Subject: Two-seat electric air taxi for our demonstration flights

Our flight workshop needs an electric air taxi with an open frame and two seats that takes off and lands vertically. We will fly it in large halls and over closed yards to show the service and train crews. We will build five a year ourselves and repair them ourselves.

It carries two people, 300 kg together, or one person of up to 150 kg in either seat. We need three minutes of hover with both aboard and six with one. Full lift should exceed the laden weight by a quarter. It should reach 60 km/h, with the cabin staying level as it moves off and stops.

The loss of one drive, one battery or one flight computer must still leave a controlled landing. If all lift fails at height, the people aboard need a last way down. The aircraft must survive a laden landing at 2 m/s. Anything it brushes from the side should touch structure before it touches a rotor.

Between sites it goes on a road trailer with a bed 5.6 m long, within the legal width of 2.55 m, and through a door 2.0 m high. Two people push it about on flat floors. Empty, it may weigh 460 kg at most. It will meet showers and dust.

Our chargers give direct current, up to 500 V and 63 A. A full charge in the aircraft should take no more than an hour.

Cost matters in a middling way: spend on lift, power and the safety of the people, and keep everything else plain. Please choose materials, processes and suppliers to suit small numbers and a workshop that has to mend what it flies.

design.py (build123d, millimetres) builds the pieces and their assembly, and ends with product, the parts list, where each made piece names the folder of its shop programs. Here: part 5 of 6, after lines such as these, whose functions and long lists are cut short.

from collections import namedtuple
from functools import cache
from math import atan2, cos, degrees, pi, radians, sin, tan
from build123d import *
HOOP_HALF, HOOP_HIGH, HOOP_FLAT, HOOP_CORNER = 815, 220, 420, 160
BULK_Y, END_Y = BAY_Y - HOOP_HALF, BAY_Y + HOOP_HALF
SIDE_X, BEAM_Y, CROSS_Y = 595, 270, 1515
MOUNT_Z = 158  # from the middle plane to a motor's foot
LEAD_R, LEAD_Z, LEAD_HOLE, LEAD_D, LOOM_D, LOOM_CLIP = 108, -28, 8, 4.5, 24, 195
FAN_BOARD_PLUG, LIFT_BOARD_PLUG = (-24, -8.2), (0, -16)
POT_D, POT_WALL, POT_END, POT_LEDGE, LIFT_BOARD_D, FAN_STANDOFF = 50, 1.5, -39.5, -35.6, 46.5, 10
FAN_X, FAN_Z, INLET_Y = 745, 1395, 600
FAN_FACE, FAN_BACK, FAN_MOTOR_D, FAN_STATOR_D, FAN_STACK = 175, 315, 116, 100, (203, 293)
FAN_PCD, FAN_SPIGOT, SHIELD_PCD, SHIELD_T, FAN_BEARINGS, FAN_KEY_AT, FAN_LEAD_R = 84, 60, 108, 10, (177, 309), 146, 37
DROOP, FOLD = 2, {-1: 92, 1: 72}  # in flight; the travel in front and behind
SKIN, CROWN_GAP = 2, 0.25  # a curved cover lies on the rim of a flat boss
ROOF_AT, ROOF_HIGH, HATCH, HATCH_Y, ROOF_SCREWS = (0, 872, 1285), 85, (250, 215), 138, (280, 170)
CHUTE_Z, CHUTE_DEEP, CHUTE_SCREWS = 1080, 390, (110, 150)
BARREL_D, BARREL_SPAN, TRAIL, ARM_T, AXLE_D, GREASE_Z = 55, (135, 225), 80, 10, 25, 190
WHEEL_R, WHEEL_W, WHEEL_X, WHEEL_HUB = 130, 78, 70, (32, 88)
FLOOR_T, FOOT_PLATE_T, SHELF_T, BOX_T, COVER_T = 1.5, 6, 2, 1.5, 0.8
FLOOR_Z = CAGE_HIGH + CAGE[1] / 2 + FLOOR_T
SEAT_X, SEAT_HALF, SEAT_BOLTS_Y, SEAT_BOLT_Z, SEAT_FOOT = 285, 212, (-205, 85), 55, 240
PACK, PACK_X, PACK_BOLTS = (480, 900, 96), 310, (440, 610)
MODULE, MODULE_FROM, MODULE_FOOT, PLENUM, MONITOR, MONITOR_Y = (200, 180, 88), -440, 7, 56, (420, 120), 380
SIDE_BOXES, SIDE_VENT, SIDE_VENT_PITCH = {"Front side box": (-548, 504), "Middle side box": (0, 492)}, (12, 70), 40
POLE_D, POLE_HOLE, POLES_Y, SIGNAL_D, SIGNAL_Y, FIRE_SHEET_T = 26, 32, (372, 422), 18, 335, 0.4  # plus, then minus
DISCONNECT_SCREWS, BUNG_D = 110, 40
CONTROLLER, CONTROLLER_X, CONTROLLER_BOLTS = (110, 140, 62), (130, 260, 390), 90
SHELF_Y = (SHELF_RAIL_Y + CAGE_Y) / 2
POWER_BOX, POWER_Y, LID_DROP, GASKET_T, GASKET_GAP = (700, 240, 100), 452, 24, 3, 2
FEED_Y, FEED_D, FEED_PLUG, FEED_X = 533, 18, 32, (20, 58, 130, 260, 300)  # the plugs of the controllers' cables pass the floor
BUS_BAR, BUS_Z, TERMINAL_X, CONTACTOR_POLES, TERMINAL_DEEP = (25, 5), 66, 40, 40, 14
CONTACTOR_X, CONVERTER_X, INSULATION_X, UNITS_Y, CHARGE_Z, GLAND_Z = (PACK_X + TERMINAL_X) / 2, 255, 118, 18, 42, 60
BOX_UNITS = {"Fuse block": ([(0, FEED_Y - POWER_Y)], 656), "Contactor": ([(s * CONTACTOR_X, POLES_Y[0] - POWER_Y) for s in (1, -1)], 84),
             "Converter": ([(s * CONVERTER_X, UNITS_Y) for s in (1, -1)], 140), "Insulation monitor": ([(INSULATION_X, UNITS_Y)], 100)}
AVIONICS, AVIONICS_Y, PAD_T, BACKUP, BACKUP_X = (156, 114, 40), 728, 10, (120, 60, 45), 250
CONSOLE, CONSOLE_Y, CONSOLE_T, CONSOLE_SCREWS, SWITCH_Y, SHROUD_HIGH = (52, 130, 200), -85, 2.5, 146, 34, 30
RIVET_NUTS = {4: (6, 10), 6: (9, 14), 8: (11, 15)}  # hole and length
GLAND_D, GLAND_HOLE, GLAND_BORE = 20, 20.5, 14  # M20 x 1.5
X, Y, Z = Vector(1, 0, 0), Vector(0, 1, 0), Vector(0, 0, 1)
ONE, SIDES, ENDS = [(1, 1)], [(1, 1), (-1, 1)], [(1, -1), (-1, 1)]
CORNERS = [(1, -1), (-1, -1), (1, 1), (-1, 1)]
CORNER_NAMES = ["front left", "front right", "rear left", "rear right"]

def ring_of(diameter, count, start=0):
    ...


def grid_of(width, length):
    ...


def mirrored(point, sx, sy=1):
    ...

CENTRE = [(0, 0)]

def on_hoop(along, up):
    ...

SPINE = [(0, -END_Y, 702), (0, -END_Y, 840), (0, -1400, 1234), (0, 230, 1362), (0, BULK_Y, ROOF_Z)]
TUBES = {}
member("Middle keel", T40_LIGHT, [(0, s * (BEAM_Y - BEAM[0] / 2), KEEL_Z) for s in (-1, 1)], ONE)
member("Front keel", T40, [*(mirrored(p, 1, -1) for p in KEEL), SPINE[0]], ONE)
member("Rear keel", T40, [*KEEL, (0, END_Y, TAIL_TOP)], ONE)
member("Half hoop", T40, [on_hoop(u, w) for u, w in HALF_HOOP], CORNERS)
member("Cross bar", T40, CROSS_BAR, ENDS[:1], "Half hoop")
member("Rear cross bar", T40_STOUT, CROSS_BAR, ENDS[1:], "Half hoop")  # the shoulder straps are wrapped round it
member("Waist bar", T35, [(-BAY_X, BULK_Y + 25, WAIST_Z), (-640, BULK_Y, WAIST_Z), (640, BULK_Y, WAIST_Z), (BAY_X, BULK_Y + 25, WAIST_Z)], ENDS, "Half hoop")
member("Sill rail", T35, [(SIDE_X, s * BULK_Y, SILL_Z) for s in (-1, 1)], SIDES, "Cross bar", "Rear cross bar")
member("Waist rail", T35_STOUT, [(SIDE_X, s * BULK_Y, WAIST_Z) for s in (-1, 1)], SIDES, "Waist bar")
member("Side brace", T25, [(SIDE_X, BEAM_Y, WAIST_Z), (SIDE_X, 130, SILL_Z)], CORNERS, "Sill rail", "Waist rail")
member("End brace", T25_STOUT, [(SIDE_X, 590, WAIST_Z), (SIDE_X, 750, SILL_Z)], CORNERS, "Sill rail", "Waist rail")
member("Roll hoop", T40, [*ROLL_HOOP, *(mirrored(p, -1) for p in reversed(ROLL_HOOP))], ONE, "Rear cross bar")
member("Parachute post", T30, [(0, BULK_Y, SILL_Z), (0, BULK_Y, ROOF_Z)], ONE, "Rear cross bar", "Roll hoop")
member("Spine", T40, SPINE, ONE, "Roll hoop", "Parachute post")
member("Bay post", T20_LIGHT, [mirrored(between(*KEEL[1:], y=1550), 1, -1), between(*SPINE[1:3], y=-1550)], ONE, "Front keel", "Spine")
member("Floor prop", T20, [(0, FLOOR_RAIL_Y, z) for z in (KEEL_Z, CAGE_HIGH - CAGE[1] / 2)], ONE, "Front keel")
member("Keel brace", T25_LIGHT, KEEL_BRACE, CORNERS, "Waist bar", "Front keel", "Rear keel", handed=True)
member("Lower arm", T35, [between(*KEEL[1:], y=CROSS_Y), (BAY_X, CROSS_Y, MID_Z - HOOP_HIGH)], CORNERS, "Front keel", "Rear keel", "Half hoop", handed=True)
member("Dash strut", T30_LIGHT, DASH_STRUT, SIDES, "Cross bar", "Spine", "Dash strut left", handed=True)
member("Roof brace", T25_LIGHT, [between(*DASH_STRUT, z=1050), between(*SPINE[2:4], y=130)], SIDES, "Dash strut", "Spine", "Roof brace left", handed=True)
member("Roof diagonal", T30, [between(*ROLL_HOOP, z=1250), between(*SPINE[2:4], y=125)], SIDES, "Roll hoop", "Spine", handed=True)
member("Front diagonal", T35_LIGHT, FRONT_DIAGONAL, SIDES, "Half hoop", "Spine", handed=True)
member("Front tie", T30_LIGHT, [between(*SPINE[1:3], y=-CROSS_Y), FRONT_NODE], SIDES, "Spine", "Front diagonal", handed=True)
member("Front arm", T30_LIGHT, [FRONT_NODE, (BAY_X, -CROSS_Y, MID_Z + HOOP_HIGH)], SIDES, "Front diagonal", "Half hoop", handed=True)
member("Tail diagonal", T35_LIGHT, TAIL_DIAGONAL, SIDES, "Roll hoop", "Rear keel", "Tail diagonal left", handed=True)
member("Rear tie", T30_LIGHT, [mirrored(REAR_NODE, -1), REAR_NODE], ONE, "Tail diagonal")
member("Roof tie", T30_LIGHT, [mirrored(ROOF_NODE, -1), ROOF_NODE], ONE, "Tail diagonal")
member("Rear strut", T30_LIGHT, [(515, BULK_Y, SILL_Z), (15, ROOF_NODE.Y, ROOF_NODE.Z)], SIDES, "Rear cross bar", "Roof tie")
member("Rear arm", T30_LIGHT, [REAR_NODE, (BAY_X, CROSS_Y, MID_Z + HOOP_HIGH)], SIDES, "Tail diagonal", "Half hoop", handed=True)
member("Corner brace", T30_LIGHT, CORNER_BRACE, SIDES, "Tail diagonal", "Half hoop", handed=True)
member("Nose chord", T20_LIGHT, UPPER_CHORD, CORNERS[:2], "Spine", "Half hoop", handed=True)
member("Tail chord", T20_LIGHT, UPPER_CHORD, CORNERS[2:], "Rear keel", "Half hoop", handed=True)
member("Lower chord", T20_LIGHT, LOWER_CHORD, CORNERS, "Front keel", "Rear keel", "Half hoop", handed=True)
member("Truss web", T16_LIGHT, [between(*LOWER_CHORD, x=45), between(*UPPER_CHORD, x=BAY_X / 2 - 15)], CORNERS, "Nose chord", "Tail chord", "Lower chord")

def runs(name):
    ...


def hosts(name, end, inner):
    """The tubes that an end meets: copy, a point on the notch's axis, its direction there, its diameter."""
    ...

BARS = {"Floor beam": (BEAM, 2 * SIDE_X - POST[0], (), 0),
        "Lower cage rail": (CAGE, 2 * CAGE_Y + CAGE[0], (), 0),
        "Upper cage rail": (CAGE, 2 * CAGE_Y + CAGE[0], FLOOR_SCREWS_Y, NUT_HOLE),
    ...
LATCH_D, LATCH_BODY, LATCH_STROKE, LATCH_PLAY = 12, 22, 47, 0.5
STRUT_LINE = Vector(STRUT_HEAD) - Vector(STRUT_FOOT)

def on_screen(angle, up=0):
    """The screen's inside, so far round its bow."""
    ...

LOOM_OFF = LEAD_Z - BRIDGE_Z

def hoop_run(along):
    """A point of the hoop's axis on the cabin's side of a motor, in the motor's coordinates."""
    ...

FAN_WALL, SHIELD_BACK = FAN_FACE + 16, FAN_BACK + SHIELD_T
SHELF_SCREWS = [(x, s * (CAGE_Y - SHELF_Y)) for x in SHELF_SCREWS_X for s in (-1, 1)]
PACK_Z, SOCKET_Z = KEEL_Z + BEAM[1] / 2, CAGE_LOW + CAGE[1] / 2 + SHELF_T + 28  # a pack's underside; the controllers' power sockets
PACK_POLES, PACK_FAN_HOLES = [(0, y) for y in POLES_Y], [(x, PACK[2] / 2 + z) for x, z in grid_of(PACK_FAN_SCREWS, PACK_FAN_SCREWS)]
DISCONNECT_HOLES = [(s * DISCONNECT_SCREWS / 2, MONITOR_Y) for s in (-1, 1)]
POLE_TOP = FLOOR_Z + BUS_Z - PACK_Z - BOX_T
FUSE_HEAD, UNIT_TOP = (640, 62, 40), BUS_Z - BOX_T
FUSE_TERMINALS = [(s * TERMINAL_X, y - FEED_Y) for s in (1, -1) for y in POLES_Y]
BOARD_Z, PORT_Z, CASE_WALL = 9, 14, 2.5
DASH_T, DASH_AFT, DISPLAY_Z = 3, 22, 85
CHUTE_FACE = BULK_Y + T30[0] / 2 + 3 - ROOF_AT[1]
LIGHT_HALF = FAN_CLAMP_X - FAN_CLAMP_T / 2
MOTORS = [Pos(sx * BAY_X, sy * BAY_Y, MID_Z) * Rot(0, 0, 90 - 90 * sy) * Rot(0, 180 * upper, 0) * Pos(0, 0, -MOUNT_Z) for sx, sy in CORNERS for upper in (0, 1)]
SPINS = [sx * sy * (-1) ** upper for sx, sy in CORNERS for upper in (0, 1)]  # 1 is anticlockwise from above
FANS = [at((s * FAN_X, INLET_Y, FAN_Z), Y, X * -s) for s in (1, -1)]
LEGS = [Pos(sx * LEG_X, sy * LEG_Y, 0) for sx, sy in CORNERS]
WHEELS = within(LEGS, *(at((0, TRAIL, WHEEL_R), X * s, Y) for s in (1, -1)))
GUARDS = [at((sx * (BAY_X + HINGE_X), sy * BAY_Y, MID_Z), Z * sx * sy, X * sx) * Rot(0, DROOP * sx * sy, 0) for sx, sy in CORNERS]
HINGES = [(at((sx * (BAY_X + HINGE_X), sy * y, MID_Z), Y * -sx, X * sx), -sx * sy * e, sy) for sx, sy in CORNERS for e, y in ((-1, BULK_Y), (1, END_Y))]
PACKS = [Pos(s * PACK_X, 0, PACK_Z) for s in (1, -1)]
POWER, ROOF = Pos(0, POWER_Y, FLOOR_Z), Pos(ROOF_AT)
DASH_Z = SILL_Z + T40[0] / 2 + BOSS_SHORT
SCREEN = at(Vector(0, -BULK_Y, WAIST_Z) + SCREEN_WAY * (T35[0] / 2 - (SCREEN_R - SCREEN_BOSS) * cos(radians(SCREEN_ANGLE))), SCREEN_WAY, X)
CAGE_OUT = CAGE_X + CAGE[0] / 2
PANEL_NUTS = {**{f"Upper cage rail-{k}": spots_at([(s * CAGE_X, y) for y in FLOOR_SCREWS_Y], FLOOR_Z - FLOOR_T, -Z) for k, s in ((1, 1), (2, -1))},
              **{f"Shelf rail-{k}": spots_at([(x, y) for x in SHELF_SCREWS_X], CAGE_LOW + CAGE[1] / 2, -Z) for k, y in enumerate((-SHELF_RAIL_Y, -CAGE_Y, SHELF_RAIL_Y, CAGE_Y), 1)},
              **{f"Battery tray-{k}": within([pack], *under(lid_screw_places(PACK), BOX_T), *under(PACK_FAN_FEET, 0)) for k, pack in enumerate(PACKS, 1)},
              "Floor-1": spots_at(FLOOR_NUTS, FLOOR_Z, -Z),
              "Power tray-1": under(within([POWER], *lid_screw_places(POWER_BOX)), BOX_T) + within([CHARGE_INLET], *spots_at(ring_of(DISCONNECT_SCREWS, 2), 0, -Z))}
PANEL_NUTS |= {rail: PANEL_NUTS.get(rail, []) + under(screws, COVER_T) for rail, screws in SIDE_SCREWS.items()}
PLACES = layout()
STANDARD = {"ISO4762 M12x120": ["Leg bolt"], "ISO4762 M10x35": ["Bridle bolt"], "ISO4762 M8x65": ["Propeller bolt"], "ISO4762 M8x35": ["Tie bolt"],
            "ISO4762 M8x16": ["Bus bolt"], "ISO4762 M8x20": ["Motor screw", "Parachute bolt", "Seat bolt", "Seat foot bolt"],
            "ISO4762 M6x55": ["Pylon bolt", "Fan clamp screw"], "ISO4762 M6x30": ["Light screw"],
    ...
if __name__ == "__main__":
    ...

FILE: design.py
    STEEL, SHEET, BAR = "structural steel S355", "aluminium 5052-H32", "aluminium 6061-T6"
    BLACK, WHITE, ANODISED = "#17191b paint", "#f4f4f2 paint", "#17191b anodised"
    CHROMOLY = [*TUBES, "Floor beam", "Side post", "Post brace", "Cup bridge", "Leg", "Spindle"]  # what carries the flight and landing loads
    MADE = [(STEEL, BLACK, [*(bar for bar in BARS if bar not in CHROMOLY), "Battery tab", "Rail flange", "Motor cup", "Motor plate", "Hinge cheek", "Stop pin", "Strut stud", "Hoop stud",
                            "Short boss", "Long boss", "Nose boss", "Screen boss", "Arch post", "Parachute plate", "Antenna plate", "Blister post", "Tube cap", "Leg bush", "Castor barrel", "Castor arm", "Axle",
                            "Guard bow", "Hinge bush", "Short pod post", "Long pod post", "Fan tube", "Bow sleeve", "Guard catch", "Clamp peg", "Bridle lug", "Gusset", "Prop cap", "Rail sleeve"]),
            ("alloy steel 42CrMo4", BLACK, CHROMOLY),
            ("alloy steel 42CrMo4", "blackened steel", ["Lift shaft", "Fan shaft"]),
            (BAR, ANODISED, ["Motor base", "Motor bell", "Encoder housing", "Propeller plate", "Fan housing", "End shield", "Fan hub"]),
            (BAR, "aluminium", ["Swivel cap", "Swivel spacer", "Wheel spacer", "Shaft spacer", "Front fan clamp", "Rear fan clamp", "Fan tube plug"]),
            (BAR, BLACK, ["Hub sleeve", "Pylon", "Wing lug"]),
            ("plywood", BLACK, ["Foot plate"]),
            ("spruce", WHITE, ["Wing"]),
            (SHEET, WHITE, ["Fin"]),
            (SHEET, BLACK, ["Duct liner", "Vane", "Hub flange", "Wing bracket left", "Wing bracket right", "Battery tray", "Battery lid", "Power tray", "Power lid", "Shelf", "Floor", "Dash", "Seat bracket",
                            "Belly panel", *SIDE_BOXES]),
            ("copper", "copper", ["Bus bar", "Bus link"]),
            ("ash", BLACK, ["Anticlockwise propeller", "Clockwise propeller"]),
            ("ASA", "#f4f4f2 plastic", ["Arch", "Pod", "Spine cover", "Roof cover", "Antenna blister"]),
            ("ASA", "#14181a paint", ["Inlet cowl", "Cowl quarter", "Pylon cowl quarter"]),
            ("ASA", "black plastic", ["Avionics case", "Avionics lid"]),
            ("aluminium 7075-T6", ANODISED, ["Fan blade", "Blade keeper"]),
            ("PA12", "black plastic", ["Spinner", "Tail cone", "Console"]),
            ("PC", "clear", ["Screen"]),
            ("foam", "black foam", ["Damping pad", "Power gasket", "Avionics gasket", "Port seal"]),
            ("FR4", "green plastic", ["Encoder board", "Lift encoder board", "Flight board"])]

    def threads(d, pitch, spots, start, end, plane=Plane.XY, male=False):
        return [{"male": male, "d": d, "pitch": pitch, "from": plane.from_local_coords((*spot, start)), "to": plane.from_local_coords((*spot, end))} for spot in spots]

    def unit(name, grams, finish="black plastic", threads=(), **more):
        return {"bought": name, "grams": grams, "finish": finish, **({"threads": threads} if threads else {}), **more}

    shelf_threads = threads(5, 0.8, ring_of(CONTROLLER_BOLTS, 2, 90), 0, 10)
    switch_thread = threads(22, 1, CENTRE, 0, -14, male=True)
    lift_motor, fan_motor = "frameless outrunner motor 254 x 42, 400 V, 80 N m, 128 N m peak", "frameless inrunner motor 100 x 90, 400 V, 15 N m, 28 N m peak"
    wheel, damper, light = "pneumatic wheel 3.00-4", "hydraulic damper 6/12, 30 stroke, acting both ways", "amber LED light bar 540, 12 V 24 W in two circuits"
    swivel = "tapered roller bearing 32005 X with a lip seal, 25 x 47 x 15, 32 kN static"
    latch = "captive ball-lock pin 12 of 17-4PH in a weld-on bush, stroke 47, locking in and out"
    parachute = "fired whole-aircraft parachute for 750 kg, with a four-leg bridle and its own igniter supply"
    UNITS = {"Lift stator": unit(lift_motor, 3790, "copper"), "Magnet ring": unit(lift_motor, 1710, "blackened steel"),
             "Fan stator": unit(fan_motor, 2600, "copper"), "Fan rotor": unit(fan_motor, 1300, "steel"),
             "Fan key": unit("parallel key DIN 6885 A 5 x 5 x 20", 4, "steel", material="steel C45"),
             "Shaft washer": unit("hardened washer ISO 7089 M16, 300 HV, 17 x 30 x 3", 11, "zinc steel", material="steel C45"),
             "Swivel washer": unit("heavy washer DIN 7349 M16, 200 HV, 17 x 40 x 6", 48, "zinc steel", material="steel C45"),
             "Swivel bearing inner": unit(swivel, 75, "steel", material="bearing steel 100Cr6"), "Swivel bearing outer": unit(swivel, 40, "steel", material="bearing steel 100Cr6"),
             "Wheel rim": unit(wheel, 300), "Tyre": unit(wheel, 650, "black rubber"),
             "Strut barrel": unit(damper, 40, "stainless steel"), "Strut rod": unit(damper, 20, "chrome"),
             "Latch body": unit(latch, 35, "blackened steel", material="mild steel S235"), "Latch bolt": unit(latch, 85, "stainless steel"),
             "Grommet": unit("rubber grommet 20 x 14 x 1.5", 2, "black rubber", material="rubber EPDM"),
             "Pole grommet": unit("rubber grommet 32 x 26 x 1.5", 4, "black rubber", material="rubber EPDM"),
             "Cup grommet": unit("rubber grommet 8 x 4.5 x 2", 1, "black rubber", material="rubber EPDM"),
             "Loom clip": unit("dual-band cable clip 40 and 24, 12 wide", 4, material="PA6", flexible=True),  # its head is left off
             "Lower loom wrap": unit("self-adhesive woven harness tape 57 wide, 1.8 m", 45, "#2a2c2e fabric", material="fabric"),
             "Upper loom wrap": unit("self-adhesive woven harness tape 57 wide, 1.3 m", 35, "#2a2c2e fabric", material="fabric"),
             "Gland": unit("cable gland M20 x 1.5, IP68, with an insert for its cables", 10, threads=threads(GLAND_D, 1.5, CENTRE, 0, -9, male=True)),
             "Gland nut": unit("gland nut M20 x 1.5", 2, threads=threads(GLAND_D, 1.5, CENTRE, 0, 4)),
             "Propeller springs": unit("pair of disc springs 22 x 8.4 x 1.6, 4.4 free, 3.6 fitted, 4 kN", 8, "blackened steel", material="spring steel"),
             "Bearing spring": unit("wave washer 51 x 44 for a 6205, 3.5 free, 1.5 fitted, 200 N", 3, "blackened steel", material="spring steel"),  # drawn flat
             "Charge inlet": unit("sealed DC charge inlet with gasket, cap and interlock, 500 V 63 A", 150),
             "Wing clip": unit("stainless band clip 30", 20, "stainless steel", flexible=True),
             "Battery module": unit("sealed plug-in lithium-ion module 24S3P of tabless 21700 cells, 89 V 1.1 kWh, 210 A, 360 A for 30 s, with cell protection and thermistors", 5200, "#33373b plastic"),
             "Pack monitor": unit("sealed battery management unit 96S with protection, 630 A fuse, 47 ohm precharge, charger control and fan supply", 1300, "#44484c plastic",
                                  threads(8, 1.25, PACK_POLES, POLE_TOP, POLE_TOP - TERMINAL_DEEP) + threads(4, 0.7, DISCONNECT_HOLES, 0, 8)),
             "Pack fan": unit("fan 80 x 38 with guard, IP68, 12 V 20 W", 190),
             "Fire sheet": unit("mica sheet 0.4, cut to size", 280, "#a89c84 plastic"),
             "Controller": unit("sealed fan-cooled motor controller 400 V, 100 A, 180 A peak, two CAN ports, RS-422 encoder input", 1160, ANODISED, shelf_threads),
             "Backup battery": unit("backup battery LiFePO4 12.8 V 3 Ah with protection and thermistor", 400),
             "Lidar": unit("lidar and optical flow sensor 12 V 2 W", 150, threads=shelf_threads),
             "Scanner": unit("scanning lidar under a dome, 12 V 7 W", 300, threads=shelf_threads),
             "Wing insert": unit("knurled brass insert M4, 6 x 10, for bonding", 1, "brass", threads(4, 0.7, CENTRE, 0, RIVET_NUTS[4][1]), material="brass C360"),
             "Fuse block": unit("fuse block 500 V, ten ways of 150 A, one of 63 A and two of 5 A, sealed keyed sockets", 1600, "#44484c plastic",
                                threads(8, 1.25, FUSE_TERMINALS, UNIT_TOP, UNIT_TOP - TERMINAL_DEEP)),
             "Contactor": unit("contactor 900 V 600 A, 1000 A for 60 s, auxiliary contact, coil 12 V 2 W", 560,
                               threads=threads(8, 1.25, ring_of(CONTACTOR_POLES, 2), UNIT_TOP, UNIT_TOP - TERMINAL_DEEP)),
             "Converter": unit("isolated DC converter 400 V to 14.4 V, 150 W", 350, "aluminium"),
             "Insulation monitor": unit("insulation monitor 500 V, two outputs", 90, "#44484c plastic"),
             "Service disconnect": unit("service disconnect with interlock, 500 V 630 A, 1000 A for 60 s", 300),
             "Display": unit("7 inch display 12 V 6 W, two serial ports, VESA 75", 380, threads=threads(4, 0.7, grid_of(75, 75), 0, 8)),
             "Stop button": unit("emergency stop button 22 mm, latching, two break contacts, 12 V 3 A", 45, "#c0281e plastic", switch_thread),
             "Key switch": unit("master key switch 22 mm, four make contacts, 12 V 6 A", 60, "chrome", switch_thread),
             "Switch nut": unit("switch ring nut M22 x 1", 3, threads=threads(22, 1, CENTRE, 0, 6)),
             "Seat": unit("racing bucket seat with side mounts", 5000, "#1a1a1c plastic",
                          [t for s in (1, -1) for t in threads(8, 1.25, [(y, SEAT_BOLT_Z) for y in SEAT_BOLTS_Y], s * SEAT_HALF, s * (SEAT_HALF - 20), Plane.YZ)]),
             "Harness": unit("four-point harness of 50 mm webbing", 900, "#30363a fabric", material="fabric"),  # its steel buckle and end plates are drawn as one with the webbing
             "Bridle fork": unit("fork terminal for 8 mm HMPE rope, 10 pin, 50 kN", 110, "stainless steel", material="stainless steel 316"),
             "Parachute catch": unit(parachute, 5),
             "Parachute": unit(parachute, 14000, "#f4f4f2 plastic",
                               threads(5, 0.8, [(x, HATCH_Y + y) for x, y in grid_of(*ROOF_SCREWS)], ROOF_HIGH - SKIN, ROOF_HIGH - SKIN - 8)
                               + threads(8, 1.25, [(x, CHUTE_Z - ROOF_AT[2] + z) for x, z in grid_of(*CHUTE_SCREWS)], -CHUTE_FACE, -CHUTE_FACE - 20, Plane.XZ)),
             "Parachute handle": unit("parachute trigger handle in its holder, with two latching break contacts, 12 V 3 A", 120, "#e8401c plastic", threads(5, 0.8, CENTRE, 0, -7, male=True)),
             "Satellite antenna": unit("GNSS receiver with antenna and three-axis compass, self-adhesive, 5 V", 60),
             "Link antenna": unit("5G data link with stub antenna, two serial ports, self-adhesive, 5 V", 50),
             "Light bar": unit(light, 800, "#3a3f42 paint", [t for s in (1, -1) for t in threads(6, 1, CENTRE, s * LIGHT_HALF, s * (LIGHT_HALF - 12), Plane.YZ)]),
             "Light lens": unit(light, 200, "#ffa030 plastic")}
    UNITS["Short standoff"] = unit(f"hexagon spacer M3 x {FAN_STANDOFF}, male and female", 2, "brass", threads(3, 0.5, CENTRE, 0, -6, male=True) + threads(3, 0.5, CENTRE, FAN_STANDOFF, FAN_STANDOFF - 6))
    for name, d in (("Panel nut", 4), ("Rail nut", 6), ("Rivet nut", 8)):  # the flush head and the bulge behind the wall are left off
        UNITS[name] = unit(f"flush rivet nut M{d}", d - 3, "zinc steel", threads(d, {4: 0.7, 6: 1, 8: 1.25}[d], CENTRE, 0, RIVET_NUTS[d][1]))
    pieces = {name: {"folder": name.lower().replace(" ", "_"), "material": material, "finish": finish} for material, finish, names in MADE for name in names}
    pieces |= {name: {"bought": size} for size, names in STANDARD.items() for name in names} | UNITS
    for cover in ("Pod", "Arch", "Spine", "Roof", "Blister", "Fin"):
        pieces[f"{cover} screw"]["finish"] = WHITE

    for name in ("Leg bolt", "Leg nut", "Grease screw"):
        pieces[name]["finish"] = "zinc steel"

    def every(*names):
        return [f"{name}-{k + 1}" for name in names for k in range(len(PLACES[name]))]

    def share(k, of):
        """Picks the copies that belong to the k-th of so many like units."""
        def pick(*names):
            return [copy for name in names for copy in every(name)[k * len(PLACES[name]) // of:(k + 1) * len(PLACES[name]) // of]]
        return pick

    bodies, joins, joints, stops, loops, drives = {"frame": []}, [], [], [], [], []

    def join(how, these, those):
        joins.extend([a, b, how] for a in these for b in those)

    def pair(how, these, those):
        joins.extend([a, b, how] for a, b in zip(these, those, strict=True))

    def moving(name, copies, place, on="frame", kind="hinge", **more):
        """A body that turns about, or slides along, the z axis of a place."""
        bodies[name] = copies
        joints.append({"name": name, "type": kind, "on": on, "moves": name, "at": place.position, "axis": Plane(place).z_dir, **more})

    def put(copies, way=None, travel=100):
        return {"put": copies} if way is None else {"put": copies, "from": Vector(way).normalized(), "travel": travel}

    def lead_in(copies, *moves):
        return {"put": copies, "path": [Vector(move) for move in moves]}

    def axis_of(copy):
        name, _, number = copy.rpartition("-")
        return Plane(PLACES[name][int(number) - 1]).z_dir

    def endwise(copies, travel=40, sign=1):
        """Steps that bring each copy in along its own axis; those that are parallel share a step."""
        ways = {}
        for copy in copies:
            ways.setdefault(tuple(round(v, 6) + 0 for v in axis_of(copy) * sign), []).append(copy)
        return [put(own, way, travel) for way, own in ways.items()]

    def group(name, *steps):
        return {"group": name, "steps": list(steps)}

    def in_corner(sign, *families):
        return [f"{name}-{tube.signs.index(sign) + 1}" for name, tube in TUBES.items() if tube.family in families and sign in tube.signs]

    def singly(copies, travel=40):
        return [put([copy], axis_of(copy), travel) for copy in copies]

    nut_hosts = dict(zip(every("Panel nut"), (host for host, own in PANEL_NUTS.items() for _ in own)))
    pair("crimp", nut_hosts, nut_hosts.values())

    def set_nuts(*hosts):
        return [step for own in hosts for step in endwise([nut for nut, host in nut_hosts.items() if host == own], 15, -1)]

    def bearing(pick, kind, k):
        return [pick(f"{kind} bearing inner")[k], pick(f"{kind} bearing outer")[k]]

    # ------------------------------------------------------------ the frame, TIG-welded in a jig

    for name in TUBES:
        for copy, (points, _) in zip(every(name), runs(name)):
            join("weld", [copy], {host[0]: 0 for end in (points[:2], points[:-3:-1]) for host in hosts(name, *end)})
    for k, keel in enumerate(every("Front keel", "Rear keel")):
        end = share(k, 2)
        join("weld", end("Floor beam"), [keel, "Middle keel-1", *end("Side post", "Seat prop"), *every("Lower cage rail"), *(share(k + side, 4)("Battery tab")[n] for side in (0, 2) for n in (0, 1))])
        join("weld", end("Seat rail"), end("Rail flange", "Rail sleeve"))
        join("weld", end("Seat prop"), end("Prop cap"))
        join("weld", every("Cross bar", "Rear cross bar")[k:k + 1], end("Bridle lug", "Gusset"))
        join("weld", end("Shelf rail"), [keel])
    join("weld", every("Lower cage rail"), every("Shelf rail"))
    join("weld", every("Upper cage rail"), every("Floor rail"))
    join("weld", ["Roll hoop-1"], every("Clamp peg"))
    join("weld", ["Floor prop-1"], ["Floor rail-2"])
    pair("weld", every("Post brace"), every("Side post"))
    bosses, bushes, studs, clips = every("Short boss"), every("Leg bush"), every("Hoop stud", "Strut stud"), every("Strut clip")
    pair("weld", bosses[16:20], [brace for sign in CORNERS[:2] for brace in in_corner(sign, "Keel brace") * 2])
    pair("weld", every("Screen boss") + bosses[20:] + every("Long boss", "Nose boss", "Antenna plate"), ["Waist bar-1"] * 2 + ["Cross bar-1"] * 4 + ["Spine-1"] * 7)
    pair("weld", bushes[:8], ["Waist bar-1", "Cross bar-1"] * 2 + ["Waist bar-2", "Rear cross bar-1"] * 2)
    pair("weld", ["Parachute plate-1", "Tube cap-5", "Blister post-1"], ["Parachute post-1", "Rear keel-1", "Antenna plate-1"])

    order = [put(["Middle keel-1"]), put(["Floor beam-1"], -Y), put(["Floor beam-2"], Y), put(every("Battery tab", "Seat prop", "Lower cage rail"), Z),
             put(every("Shelf rail", "Prop cap"), Z), put(every("Cage upright"), Z), put(every("Upper cage rail"), Z), put(every("Floor rail"), Z)]
    for k, (side, s) in enumerate((("left", 1), ("right", -1))):
        posts, braces, rail = every("Side post")[k::2], every("Post brace")[k::2], [f"Waist rail-{k + 1}"]
        join("weld", rail, posts + braces)
        join("weld", [f"Sill rail-{k + 1}"], every("Bridle lug", "Gusset")[k::2])
        join("weld", share(k, 2)("Lower cage rail", "Upper cage rail"), posts + every("Cage upright")[k::2])
        order += [group(f"{side} side", put(rail), put(posts, -Z), put(braces, -Z), put(every("Side brace", "End brace")[k::2], Z), put([f"Sill rail-{k + 1}"], Z)), put([f"@{side} side"], X * s)]
    order += [put(["Cross bar-1", "Waist bar-1"], -Y), put(["Rear cross bar-1", "Waist bar-2"], Y), *endwise(bushes[:8], 100, -1), *endwise(every("Screen boss") + bosses[20:22]),
              put(every("Bridle lug", "Gusset"), Z),
              *endwise(every("Keel brace left", "Keel brace right", "Parachute post", "Rear strut"), 30), put(["Front keel-1"], -Y, 1000), put(["Floor prop-1"], Y),
              put(["Parachute plate-1"], Y), put(["Roll hoop-1"], Z, 600), put(every("Clamp peg"), Y, 20), put(["Roof tie-1"], Y + Z),
              put(["Tail diagonal left-1"], (1, 0.3, -0.09), 300), put(["Rear tie-1"], -X), put(["Tail diagonal right-1"], (-1, 0.3, -0.09), 300),
              put(["Rear keel-1"], Y, 1000), put(["Tube cap-5"], Z),
              put(["Dash strut left-1", "Bay post-1"], Z), put(["Dash strut right-1"], (-1, 0, 0.5)), *endwise(["Roof brace left-1"], 100),
              put(["Roof brace right-1"], axis_of("Roof brace right-1") - X * 0.35), put(["Spine-1"], Vector(SPINE[3]) - Vector(SPINE[4]), 600),
              lead_in(["Roof diagonal left-1"], (8, -40, -4), (600, -100, 0)), lead_in(["Roof diagonal right-1"], (-8, -40, -4), (-600, -100, 0)),
              *endwise(bosses[16:20] + bosses[22:] + every("Long boss", "Nose boss", "Antenna plate", "Front tie left", "Front tie right")), *endwise(["Blister post-1"]),
              put(["Front diagonal left-1"], (1, 0, -0.3)), put(["Front diagonal right-1"], (-1, 0, -0.3)),
              *endwise(every(*(f"{name} {side}" for name in ("Front arm", "Rear arm", "Corner brace", "Lower arm") for side in ("left", "right"))), 100)]
    for k, (corner, (sx, sy)) in enumerate(zip(CORNER_NAMES, CORNERS)):
        own = share(k, 4)
        far, near = own("Half hoop")
        join("weld", own("Half hoop"), own("Cup bridge"))
        pair("weld", own("Motor cup") * 2, own("Motor plate", "Cup bridge"))
        pair("weld", bosses[4 * k:4 * k + 4], [near, near, far, far][::sx * sy])
        pair("weld", own("Arch post"), own("Motor cup")[1:])
        pair("weld", own("Latch body"), own("Hinge cheek")[1::2])
        for h, half in ((2 * k, near), (2 * k + 1, far)):
            cheeks = share(h, 8)("Hinge cheek")
            join("weld", cheeks, [half, *share(h, 8)("Stop pin")])
            join("weld", [half], [studs[h]])
        order += [group(f"{corner} truss", put(in_corner((sx, sy), "Lower chord")), put(own("Truss web"), Z), put(in_corner((sx, sy), "Nose chord", "Tail chord"), Z)), put([f"@{corner} truss"], X * sx),
                  group(f"{corner} hoop", put([near]), put(own("Cup bridge"), Y * sy), put(own("Motor cup"), Y * sy, 150), put([far], Y * sy), *endwise(own("Motor plate")),
                        put(own("Hinge cheek", "Arch post"), X * sx), *endwise(own("Stop pin"), 60), *endwise(studs[2 * k:2 * k + 2] + bosses[4 * k:4 * k + 4]), *endwise(own("Latch body", "Latch bolt"), 60)),
                  put([f"@{corner} hoop"], X * sx, 200)]

    # ------------------------------------------------------------ legs
    # A laden landing at 2 m/s, 6 g, stresses the frame to about 420 MPa and the spindles to 550; their chrome-molybdenum steel yields at 650 to 750.
    # The wheels have neither drive nor brake: the aircraft is pushed by hand and parked on chocks.

    for k, (corner, (sx, sy)) in enumerate(zip(CORNER_NAMES, CORNERS)):
        own, castor = share(k, 4), f"{corner} castor"
        leg_bushes, (low_cap, top_cap) = bushes[8 + 2 * k:10 + 2 * k], own("Swivel cap")
        join("weld", own("Leg"), [*own("Spindle"), f"Tube cap-{k + 1}", *leg_bushes])
        join("weld", own("Castor arm"), own("Castor barrel", "Axle"))
        join("press", own("Castor barrel"), own("Swivel bearing outer"))
        moving(castor, own("Castor barrel", "Grease screw", "Castor arm", "Axle", "Swivel bearing outer", "Wheel bearing inner", "Wheel spacer", "Wheel washer", "Wheel nut"), LEGS[k] * Pos(0, 0, BARREL_SPAN[0]))
        order.append(group(castor, put(own("Castor barrel")), put(own("Castor arm"), Y), put(own("Axle"), X, 200),
                           put(bearing(own, "Swivel", 0), -Z), put(own("Swivel spacer"), Z), put(bearing(own, "Swivel", 1), Z), *endwise(own("Grease screw"))))
        wheel_steps = []
        for w, s in ((2 * k, 1), (2 * k + 1, -1)):
            its, name = share(w, 8), f"{corner} {'outer' if s == sx else 'inner'} wheel"
            join("press", its("Wheel rim"), its("Wheel bearing outer"))
            moving(name, its("Wheel rim", "Tyre", "Wheel bearing outer"), WHEELS[2 * k] * Pos(0, 0, s * WHEEL_X), castor)
            order.append(group(name, put(its("Wheel rim", "Tyre")), put(bearing(its, "Wheel", 0), X * -s), put(its("Wheel spacer"), X * s), put(bearing(its, "Wheel", 1), X * s)))
            wheel_steps += [put([f"@{name}"], X * s, 120), *endwise(its("Wheel washer")), *endwise(its("Wheel nut"))]
        order += [group(f"{corner} leg", put(own("Leg")), put(own("Spindle"), -Z), put([f"Tube cap-{k + 1}"], Z), put(leg_bushes, Y), put([top_cap], -Z, 150), put([f"@{castor}"], -Z, 150),
                        put([low_cap], -Z), put(own("Swivel washer"), -Z), put(own("Swivel nut"), -Z), *wheel_steps),
                  lead_in([f"@{corner} leg"], Y * 5 * sy, Z * -700)]
    order += [*endwise(every("Leg bolt"), 130), *endwise(every("Leg nut"))]

    # ------------------------------------------------------------ batteries, controllers, floor and distribution

    order += [*set_nuts(*every("Upper cage rail", "Lower cage rail", "Shelf rail")), *endwise(every("Rail nut"), 20, -1)]
    for k, side in enumerate(("left", "right")):
        own = share(k, 2)
        join("crimp", own("Rail nut"), own("Upper cage rail"))
        join("press", own("Battery tray"), own("Clinch nut"))
        join("glue", own("Battery tray"), own("Battery module", "Pack monitor"))
        join("glue", own("Battery lid"), own("Fire sheet"))
        order += [group(f"{side} battery lid", put(own("Battery lid")), put(own("Fire sheet"), -Z)),
                  group(f"{side} battery", put(own("Battery tray")), put(own("Clinch nut"), Z), *set_nuts(*own("Battery tray")), *(put(own("Battery module")[n:n + 2], Z, 120) for n in range(0, 8, 2)),
                        put(own("Pack monitor"), Z, 120), put([f"@{side} battery lid"], Z, 150), *endwise(own("Battery lid screw", "Pack fan")), *endwise(own("Pack fan screw"), 50)),
                  lead_in([f"@{side} battery"], Z * 520, X * 800 * (1 - 2 * k))]
    for k, end in enumerate(("front", "rear")):
        own = share(k, 2)
        order += [group(f"{end} seat rail", put(own("Seat rail")), put(own("Rail flange")[:1], X), put(own("Rail flange")[1:], -X), put(own("Rail sleeve") + every("Rivet nut")[k::2], Z)),
                  lead_in([f"@{end} seat rail"], Z * 400, X * 1300)]
    shelf_screws, unit_screws = every("Controller screw"), every("Unit screw")
    order += [*endwise(every("Battery bolt", "Rail bolt")),
              group("front shelf", put(["Shelf-1"]), put(every("Controller")[:4], Z), put(every("Scanner", "Lidar"), -Z), *endwise(shelf_screws[:8] + shelf_screws[20:])),
              lead_in(["@front shelf"], Z * 5, Y * 10, Z * 75, Y * 30, Z * 480, X * 1300),
              group("rear shelf", put(["Shelf-2"]), put(every("Controller")[4:], Z), *endwise(shelf_screws[8:20])), lead_in(["@rear shelf"], Z * 10, Y * -40, Z * 550, X * 1300),
              *(lead_in([screw], Z * 15, Y * -y / 3, Z * 520) for screw, (_, y) in zip(every("Shelf screw"), SHELF_SCREWS * 2)),
              group("floor", put(["Floor-1"]), *set_nuts("Floor-1"), *singly(every("Grommet"), 160)),
              lead_in(["@floor", "Foot plate-1"], Z * 420, X * 1400), *endwise(every("Floor screw", "Foot plate screw")), *endwise(every("Tie bolt"), 400),
              group("distribution box", put(["Power tray-1"]), *set_nuts("Power tray-1"), *singly(every("Pole grommet"), 120)), put(["@distribution box"], Z, 200),
              put(every(*BOX_UNITS), Z, 480), put(every("Backup battery"), Z, 400), *endwise(unit_screws[:-2], 120), put(every("Bus bar", "Bus link"), Z), *endwise(every("Bus bolt"), 350),
              *endwise(every("Gland")[:2] + every("Charge inlet")), *endwise(every("Gland nut")[:2] + every("Inlet screw")),
              group("distribution lid", put(["Power lid-1"]), put(["Power gasket-1"], -Z)), put(["@distribution lid"], Z), *endwise(every("Power lid screw"))]
    join("glue", ["Power lid-1"], ["Power gasket-1"])
    for k, side in enumerate(("left", "right")):
        own = share(k, 2)
        join("glue", own("Damping pad"), ["Floor-1", *own("Avionics case")])
        join("glue", own("Avionics case"), own("Port seal"))
        order += [group(f"{side} flight computer", put(own("Avionics case")), put(own("Flight board", "Port seal"), Z), *endwise(own("Board screw"), 60), put(own("Avionics gasket"), Z),
                        put(own("Avionics lid"), Z), *endwise(own("Avionics screw")), put(own("Damping pad"), -Z)), put([f"@{side} flight computer"], Z, 400)]
    order += [lead_in(["Belly panel-1"], (0, -140, 25), Z * 215, X * 1400), *endwise(every("Belly screw")),
              lead_in(["Screen-1"], Z * 60, X * 1400) | {"turn": {"at": (SCREEN * on_screen(0, -12)).position, "axis": X, "angle": 85}}, *endwise(every("Screen screw"))]
    pair("crimp", every("Rivet nut"), every("Seat rail") * 4)

    # ------------------------------------------------------------ lift units
    # Aircraft and full payload, 714 kg, hover at 3400 rpm, with 66 N m on a front rotor and 74 on a rear one; 4000 rpm and 107 N m lift 1000 kg.

    magnets = every("Encoder magnet")
    rotor_names = [f"{corner} {level} rotor" for corner in CORNER_NAMES for level in ("lower", "upper")]
    for k, name in enumerate(rotor_names):
        own, up = share(k, 8), Plane(MOTORS[k]).z_dir
        prop = [f"{'Anticlockwise' if SPINS[k] > 0 else 'Clockwise'} propeller-{k // 2 + 1}"]
        wrap, half_hoop = [f"{('Lower', 'Upper')[k % 2]} loom wrap-{k // 2 + 1}"], share(k // 2, 4)("Half hoop")[1:]
        moving(name, [*own("Motor bell", "Magnet ring", "Lift shaft", "Lift bearing inner", "Shaft spacer", "Shaft washer", "Shaft nut", "Propeller plate", "Propeller springs", "Propeller bolt"), *prop, magnets[k]],
               Pos(MOTORS[k].position))
        drives.append({"joint": name, "by": own("Lift stator", "Magnet ring"), "rated": 80, "peak": 128, "speed": 4000 * 6})
        pair("glue", own("Motor base", "Motor bell", "Lift shaft"), [*own("Lift stator", "Magnet ring"), magnets[k]])
        join("press", own("Motor base"), own("Lift bearing outer")[:1])
        join("glue", own("Encoder housing"), own("Lift encoder board"))  # potted in silicone
        join("press", own("Motor bell"), own("Lift shaft"))
        order += [group(name, put(own("Motor bell")), put(own("Lift shaft"), up, 130), put(own("Magnet ring"), -up), put([magnets[k]], -up)),
                  group(f"{name} encoder", put(own("Encoder housing")), put(own("Lift encoder board"), up), *endwise(own("Cup grommet")[:1], 10, -1)),
                  group(f"{name} unit", put(own("Motor base")), put(bearing(own, "Lift", 0), -up), put(own("Shaft spacer", "Bearing spring"), up), put(bearing(own, "Lift", 1), up), put(own("Lift stator"), up),
                        put([f"@{name}"], up), put(own("Shaft washer"), -up), put(own("Shaft nut"), -up), put([f"@{name} encoder"], -up), put(own("Housing screw"), -up),
                        put(prop, up), put(own("Propeller plate"), up), put(own("Propeller springs"), up), put(own("Propeller bolt"), up)),
                  lead_in([f"@{name} unit"], up * 42, X * 800 * CORNERS[k // 2][0]), put(own("Motor screw"), -up, 120),
                  *endwise(own("Cup grommet")[1:], 10, -1), {"put": own("Loom clip"), "in_place": "tied"}, {"put": wrap, "in_place": "wound"}]
        join("clamp", own("Loom clip"), half_hoop)
        join("glue", wrap, half_hoop)

    # ------------------------------------------------------------ cruise fans and light
    # A fan pushes with 300 N at 6000 rpm and 15 N m; it turns the negative way to fly forward.
    # The hub sleeve scoops 0.15 kg/s of its air over the motor's ribs, which shed the loss of 500 W at about 50 K.

    join("clamp", every("Front fan clamp", "Rear fan clamp"), ["Fan tube-1", "Roll hoop-1"])
    order += [*(put([clamp], Y, 32) for clamp in every("Rear fan clamp")), put(["Fan tube-1"], -Y, 60), *endwise(every("Fan tube plug"), 120, -1),
              put(every("Front fan clamp"), -Y, 60), *endwise(every("Fan clamp screw"), 60),
              put(every("Light bar", "Light lens"), Z), *endwise(every("Light screw"))]
    fan_names = ["left fan", "right fan"]
    for k, name in enumerate(fan_names):
        own, plane = share(k, 2), Plane(FANS[k])
        rays = [plane.x_dir, plane.y_dir, -plane.x_dir, -plane.y_dir]
        quarters = own("Pylon cowl quarter", "Cowl quarter")
        moving(name, [*own("Fan shaft", "Fan rotor", "Fan bearing inner", "Fan key", "Fan hub", "Fan blade", "Blade keeper", "Fan washer", "Fan nut", "Spinner", "Spinner screw"), magnets[8 + k]], FANS[k] * Pos(0, 0, FAN_FACE))
        drives.append({"joint": name, "by": own("Fan stator", "Fan rotor"), "rated": 15, "peak": 28, "speed": 6000 * 6})
        join("weld", own("Hub sleeve"), own("Hub flange", "Vane", "Pylon"))
        join("weld", own("Duct liner"), own("Vane", "Pylon"))
        join("glue", own("Duct liner"), own("Inlet cowl") + quarters)
        join("glue", own("Inlet cowl"), quarters)
        join("glue", own("Fan shaft"), [*own("Fan rotor"), magnets[8 + k]])
        join("glue", own("Fan housing"), own("Fan stator"))
        join("press", own("Fan shaft"), own("Fan bearing inner"))
        order += [group(f"{name} shaft", put(own("Fan shaft")), put(own("Fan rotor"), -Y, 200), put(bearing(own, "Fan", 0), -Y), put(bearing(own, "Fan", 1), Y),
                        put([magnets[8 + k]], Y), put(own("Fan key"), rays[0])),
                  group(f"{name} motor", put(own("Fan housing")), put(own("Fan stator"), Y, 150), put([f"@{name} shaft"], Y, 250), put(own("End shield"), Y), *endwise(own("Shield screw", "Short standoff")),
                        put(own("Encoder board"), Y), put(own("Encoder screw"), Y)),
                  group(f"{name} cone", put(own("Tail cone")), put([f"Gland-{k + 3}"], Y), put([f"Gland nut-{k + 3}"], -Y, 130)),
                  group(f"{name} duct", put(own("Hub sleeve")), put(own("Hub flange"), -Y), put(own("Vane"), Y, 150), put(own("Duct liner"), Y, 320), put(own("Pylon"), rays[0], 200),
                        put([f"@{name} motor"], Y, 450), *endwise(own("Fan motor screw"), 200), put([f"@{name} cone"], Y, 250), *endwise(own("Cone screw"), 220),
                        *(put([quarter], ray, 200) for quarter, ray in zip(quarters, rays)), put(own("Inlet cowl"), -Y, 200)),
                  put([f"@{name} duct"], rays[2], 500), *endwise(own("Pylon bolt"), 330), *endwise(own("Pylon nut"), 240),
                  group(name, put(own("Fan hub")), put(own("Fan blade"), -Y)), put([f"@{name}"], -Y, 200),
                  *(put(own(piece), -Y, 160) for piece in ("Blade keeper", "Fan washer", "Fan nut", "Spinner", "Spinner screw"))]

    # ------------------------------------------------------------ dash, seats, parachute, wing and covers

    order += [group("dash", put(["Dash-1"]), put(["Display-1"], Y), *endwise(every("Display screw"))),
              put(["@dash"], Y, 200), *(lead_in([screw], Z * 12, X * 50 * s, Y * 200) for screw, s in zip(every("Dash screw"), (-1, 1)))]
    for k, side in enumerate(("left", "right")):
        own = share(k, 2)
        order += [group(f"{side} seat", put(own("Seat")), put(own("Seat bracket")[:1], X), put(own("Seat bracket")[1:], -X), *endwise(own("Seat bolt")[:2])),
                  lead_in([f"@{side} seat"], Z * 6, (20 - 40 * k, -380, 14), Z * 335, X * 800 * (1 - 2 * k)), *singly(own("Seat foot bolt")[::2], 25),
                  lead_in(own("Seat foot bolt")[1::2], Z * 25, Y * 45, Z * 200), {"put": own("Harness"), "in_place": "threaded"}, *endwise(own("Seat bolt")[2:], 30)]
    for k, s in ((1, 1), (2, -1)):  # a front box is let down, leaning inward, between the cage and the post's brace
        order += [lead_in([f"Front side box-{k}"], Z.rotate(Axis.Y, -2.3 * s) * 135, X * -3 * s, Z * 400, X * 800 * s) | {"turn": {"at": (s * CAGE_OUT, 0, FLOOR_Z - FLOOR_T), "axis": Y, "angle": -2.3 * s}},
                  put([f"Middle side box-{k}"], X * s, 120)]
    order += endwise(every("Side box screw"))
    order += [group("console", put(["Console-1"]), put(every("Key switch", "Stop button"), Z), *endwise(every("Switch nut"), 210)), put(["@console"], Z, 400), *endwise(unit_screws[-2:], 400)]
    join("glue", ["Antenna plate-1"], every("Satellite antenna", "Link antenna"))
    join("glue", ["Wing-1"], every("Wing insert"))
    pair("clamp", every("Wing clip"), [f"Corner brace {side}-1" for side in ("left", "left", "right", "right")])
    order += [put(every("Parachute", "Parachute catch"), (0, 0.05, 1), 600), *endwise(every("Parachute bolt"), 300), put(["Roof cover-1"], Z, 450),
              lead_in(["Parachute handle-1"], axis_of("Parachute handle-1") * 150, X * 1000),
              put(every("Bridle fork")[:2], -Y, 50), put(every("Bridle fork")[2:], Y, 50),
              *(lead_in([copy], axis_of(copy) * travel, Y * -200 * sy) for name, travel in (("Bridle bolt", 37), ("Bridle nut", 17)) for copy, (_, sy) in zip(every(name), CORNERS)),
              *endwise(every("Satellite antenna", "Link antenna"), 100), *endwise(["Antenna blister-1"], 150), *endwise(every("Spine cover", "Arch"), 200),
              *endwise(every("Blister screw", "Roof screw", "Spine screw", "Arch screw")),
              put(every("Wing clip"), -Z, 60), put(every("Wing bracket left", "Wing bracket right"), Z), *endwise(every("Clip bolt"), 25), *endwise(every("Clip nut"), 25),
              group("wing", put(["Wing-1"]), *endwise(every("Wing insert"), 15, -1), put(every("Wing lug"), -Z), *endwise(every("Lug screw"))), put(["@wing"], Z), *endwise(every("Lug bolt")), *endwise(every("Lug nut")),
              put(["Fin-1"], X), put(["Fin-2"], -X), *endwise(every("Fin screw"))]

    # ------------------------------------------------------------ guards
    # A guard is lifted by hand and held by a bolt at each hinge; the struts only damp its fall.

    guard_names = [f"{corner} guard" for corner in CORNER_NAMES]
    for k, (name, (sx, sy)) in enumerate(zip(guard_names, CORNERS)):
        own, bow_studs = share(k, 4), studs[8 + 2 * k:10 + 2 * k]
        posts, sleeves = own("Short pod post", "Long pod post") + every("Guard catch")[2 * k:2 * k + 2], own("Bow sleeve")
        join("weld", own("Guard bow"), own("Hinge bush") + sleeves + bow_studs + posts)
        for end, bolt, place in zip(("near", "far"), own("Latch bolt"), PLACES["Latch bolt"][2 * k:]):
            moving(f"{name} {end} lock", [bolt], place, kind="slide", range=[0, LATCH_STROKE])
        moving(name, own("Guard bow", "Hinge bush", "Pod", "Pod screw") + sleeves + bow_studs + posts + clips[8 + 2 * k:10 + 2 * k], HINGES[2 * k][0], range=[0, FOLD[sy]],
               after={f"{name} near lock": LATCH_STROKE, f"{name} far lock": LATCH_STROKE}, holds_by=[own("Latch bolt")[0], posts[-2] if sy < 0 else own("Guard bow")[0]])
        stops += [{"joint": name, "at": angle, "between": [*own("Guard bow"), pin]} for angle, pin in zip((0, FOLD[sy]), own("Stop pin"))]
        for h, end in ((2 * k, "near"), (2 * k + 1, "far")):
            barrel, rod, place = f"{name} {end} strut", f"{name} {end} rod", PLACES["Strut barrel"][h]
            moving(barrel, [f"Strut barrel-{h + 1}"], place)
            moving(rod, [f"Strut rod-{h + 1}"], place * Rot(0, 90, 0), barrel, "slide", range=[-5, 25])
            loops.append({"between": [rod, name], "at": (place * Pos(STRUT_LINE.length, 0, 0)).position, "axis": Y})
        order += [group(name, put(own("Guard bow")), *endwise(sleeves, 80, -1), *endwise(own("Hinge bush") + bow_studs + posts, 60), *endwise(own("Pod"), 150), *endwise(own("Pod screw"))),
                  lead_in([f"@{name}"], Z * 12, Plane(GUARDS[k]).x_dir * 200) | {"aside": {bolt: axis_of(bolt) * LATCH_STROKE for bolt in own("Latch bolt")}}]
    order += [*endwise(every("Hinge bolt"), 70), *endwise(every("Hinge nut"), 25),
              *(put([f"Strut barrel-{h + 1}", f"Strut rod-{h + 1}"], axis_of(studs[h]), 30) for h in range(8)),
              *(put([clips[h], clips[8 + h]], X * -CORNERS[h // 2][0], 15) for h in range(8))]
    order += [*endwise(every("Service disconnect"), 80), *endwise(every("Disconnect screw"))]  # last of all: until then the packs' poles are dead

    # ------------------------------------------------------------ cables
    # Routes and ratings
    # Cables are tied to the frame every 200 mm; only the clips by the propellers are drawn
    # Rails
    #   355 V: two packs of 96S6P and 8.8 kWh, each with its own 630 A service disconnect, 630 A fuse, 600 A contactor and 125 mm2 bars -> ten 150 A fuses. It floats against the frame.
    #          A pack gives 200 A in hover with one occupant, 310 A with the full payload (400 A when nearly flat, with both fans) and 615 A at every drive's peak.
    #          If one pack drops out, the other bears the laden hover, 620 to 720 A, for the 30 s of a landing.
    #          Cells of 4.5 milliohms lose 14 kW in laden hover and warm by 40 K in the four minutes that a charge lasts; the packs' fans cool them for the next.
    #          A lead from each pack monitor's precharge relay, in its plus pole's bushing, passes the open contactor and charges the controllers before that closes.
    #          The packs are charged in place, through the inlet on the distribution box, two cores of 16 mm2 and a 63 A fuse. The inlet's interlock has a lead to each pack monitor,
    #          which can stop the charger and has its lane keep the drives off while the plug is in.
    #   12 V:  for each of the two lanes an isolated 14.4 V converter of 10 A on a 5 A fuse, and a backup battery, which starts the lane and is charged by it. A lane's load is 4 A.
    #   5 V and 3.3 V: two regulators on each flight board, 1 A for its GNSS receiver and the data link, and 0.5 A.
    # Loads
    #   Each of the 8 lift motors (84 A at most in laden hover, 140 A peak) and 2 fan motors (29 A, 55 A peak): its own 180 A controller, a two-core feed of 16 mm2
    #          from the fuse block, and a loom with three screened phases and the encoder's five pairs under a screen of their own.
    #   Each encoder board: a lead to its motor's plug, then the loom to the controller's RS-422 input, which gives it 5 V.
    #   Either flight board flies the aircraft alone: its trunk of CAN and 12 V reaches all ten controllers, its own pack monitor and its own lidar,
    #          and is terminated in the plugs at its two ends. The boards watch each other over a serial cable.
    #   Key and stop button: a cable from each flight board. The key connects the lane's backup battery; both lie in series with its contactor's coil, so either cuts all drives.
    #          A MOSFET closes the contactor, which then holds itself by its auxiliary contact whatever the processor does.
    #   Each pack's fan: from its pack monitor.
    #   GNSS receiver with compass, data link, display, light bar and insulation monitor: a cable from each flight board.
    #   Parachute handle: a break contact and a two-core lead for each lane, in series with the coil at its contactor's plug. They cut all drives before the Bowden cable fires the parachute.
    cables = []

    def cable(d, *points, signs=ONE, place=Location(), finish="black rubber"):
        """Straights between the points, joined by bends of 3.5 diameters' radius."""
        for sign in signs:
            corners = [mirrored((place * Pos(p)).position, *sign) for p in points]
            ways = [(b - a).normalized() for a, b in zip(corners, corners[1:])]
            through = [(corners[0], ways[0])]
            for corner, before, after in zip(corners[1:], ways, ways[1:]):
                back = 3.5 * d * tan(radians(before.get_angle(after)) / 2)
                through += [(corner - before * back, before), (corner + after * back, after)]
            cables.append({"d": d, "finish": finish, "through": [["frame", *spot] for spot in [*through, (corners[-1], ways[-1])]]})

    # Power
    ORANGE = "#e0621a plastic"
    dc_y, phase_y, plug_r = SHELF_Y - CONTROLLER[1] / 2, SHELF_Y + CONTROLLER[1] / 2, FEED_PLUG / 2
    (fan_x, upper_x, lower_x), flank, fuse_y = CONTROLLER_X, CONTROLLER[0] / 2, FEED_Y - POWER_Y
    for x, half in ((CONVERTER_X, 27), (INSULATION_X, 25), (-CONVERTER_X, 27)):  # to the converters and the insulation monitor
        cable(5, (x, fuse_y - FUSE_HEAD[1] / 2, 18), (x, UNITS_Y + half, 18), place=POWER, finish=ORANGE)
    for x, y in ((285, 0), (274, -11)):  # charge inlet to its fuse, and to minus
        cable(9, (POWER_BOX[0] / 2 - 20, y, 52), (x, y, 52), (x, 78, 92), (x, fuse_y + 8, BOX_T + FUSE_HEAD[2]), place=POWER, finish=ORANGE)
    plus_y, tap_z, wall_x, lid_z = POLES_Y[0] - POWER_Y, 30, POWER_BOX[0] / 2 - 11, POWER_BOX[2] - 8
    cable(5, *((x, plus_y + aft, tap_z) for x, aft in ((PACK_X - POLE_D / 2, 0), (250, 0), (220, 45), (130, 45), (100, 0), (TERMINAL_X + 16, 0))), signs=SIDES, place=POWER, finish=ORANGE)  # precharge
    for s, way in ((1, [(wall_x, -16, tap_z)]), (-1, [(wall_x, 0, CHARGE_Z + BUNG_D / 2), (wall_x, 0, lid_z), (-wall_x, 0, lid_z)])):  # the inlet's interlock
        cable(LEAD_D, *way, (s * wall_x, plus_y, tap_z), (s * (PACK_X + POLE_D / 2), plus_y, tap_z), place=POWER)
    for pack in PACKS:  # a pack fan's lead runs down the plenum to the monitor
        cable(LEAD_D, (0, -PACK[1] / 2, PACK[2] / 2), (0, MONITOR_Y - MONITOR[1] / 2, PACK[2] / 2), place=pack)
    for x in (fan_x, upper_x):  # feeds to the controllers
        cable(FEED_D, (x, FEED_Y + plug_r, SOCKET_Z), (x, dc_y, SOCKET_Z), signs=SIDES)
    cable(FEED_D, (FEED_X[4] + plug_r, FEED_Y, SOCKET_Z), (lower_x, FEED_Y, SOCKET_Z), (lower_x, dc_y, SOCKET_Z), signs=SIDES)
    for front, x, turn_y in zip(FEED_X, (upper_x, lower_x), (-575, -545)):
        cable(FEED_D, (front, FEED_Y - plug_r, SOCKET_Z), (front, turn_y, SOCKET_Z), (x, turn_y, SOCKET_Z), (x, -dc_y, SOCKET_Z), signs=SIDES)

    def along_hoop(level, leaves):
        """A loom's way through its wrap to the motor's plug, on the upper (1) or lower (-1) run."""
        return [on_hoop(-along, level * (MOUNT_Z - hoop_run(along).Z - LOOM_OFF)) for along in (leaves, HOOP_FLAT, LEAD_R + 8)]

    # The motors' looms hang in loops by the legs
    cable(LOOM_D, (lower_x, phase_y, SOCKET_Z), (lower_x, 850, SOCKET_Z), (425, 975, 295), (605, 985, 295), (595, 970, 520), *along_hoop(-1, 715), signs=CORNERS)
    cable(LOOM_D, (upper_x, phase_y, SOCKET_Z), (upper_x, 900, SOCKET_Z), (440, 1030, 320), (680, 1020, 340), (690, 895, 480), (705, 895, 850), *along_hoop(1, 650), signs=CORNERS)
    for place, s in zip(FANS, (1, -1)):
        lead = [(place * Pos(0, y, z)).position for y, z in ((FAN_LEAD_R + 1, SHIELD_BACK + 15), (FAN_LEAD_R + 1, 364), (0, 402))]
        cable(GLAND_BORE, *lead, *(mirrored(p, s) for p in [(FAN_X, 1160, FAN_Z), (720, 1170, 1110), (530, 890, 1050), (320, 880, 780), (300, 880, 640), (fan_x, 880, 500),
                                                            (fan_x, 880, SOCKET_Z), (fan_x, phase_y, SOCKET_Z)]))
        cable(LEAD_D, mirrored((*FAN_BOARD_PLUG, SHIELD_BACK + 7.5), 1, -1), (-4, FAN_LEAD_R - 5, SHIELD_BACK + 7.5), place=place)  # encoder leads
    for place in MOTORS:
        cable(LEAD_D, (*LIFT_BOARD_PLUG, LEAD_Z - 2), (0, -21, LEAD_Z), (0, 8 - LEAD_R, LEAD_Z), place=place)

    # The two lanes
    port_z, trunk_z, outer, box_y = FLOOR_Z + PAD_T + PORT_Z, SOCKET_Z + 8, lower_x + flank, POWER_Y + UNITS_Y
    dash_y, display_z, rail_x, switch_z = DASH_AFT - BULK_Y, DASH_Z + DISPLAY_Z, SIDE_X - 24, FLOOR_Z + CONSOLE[2] - 26
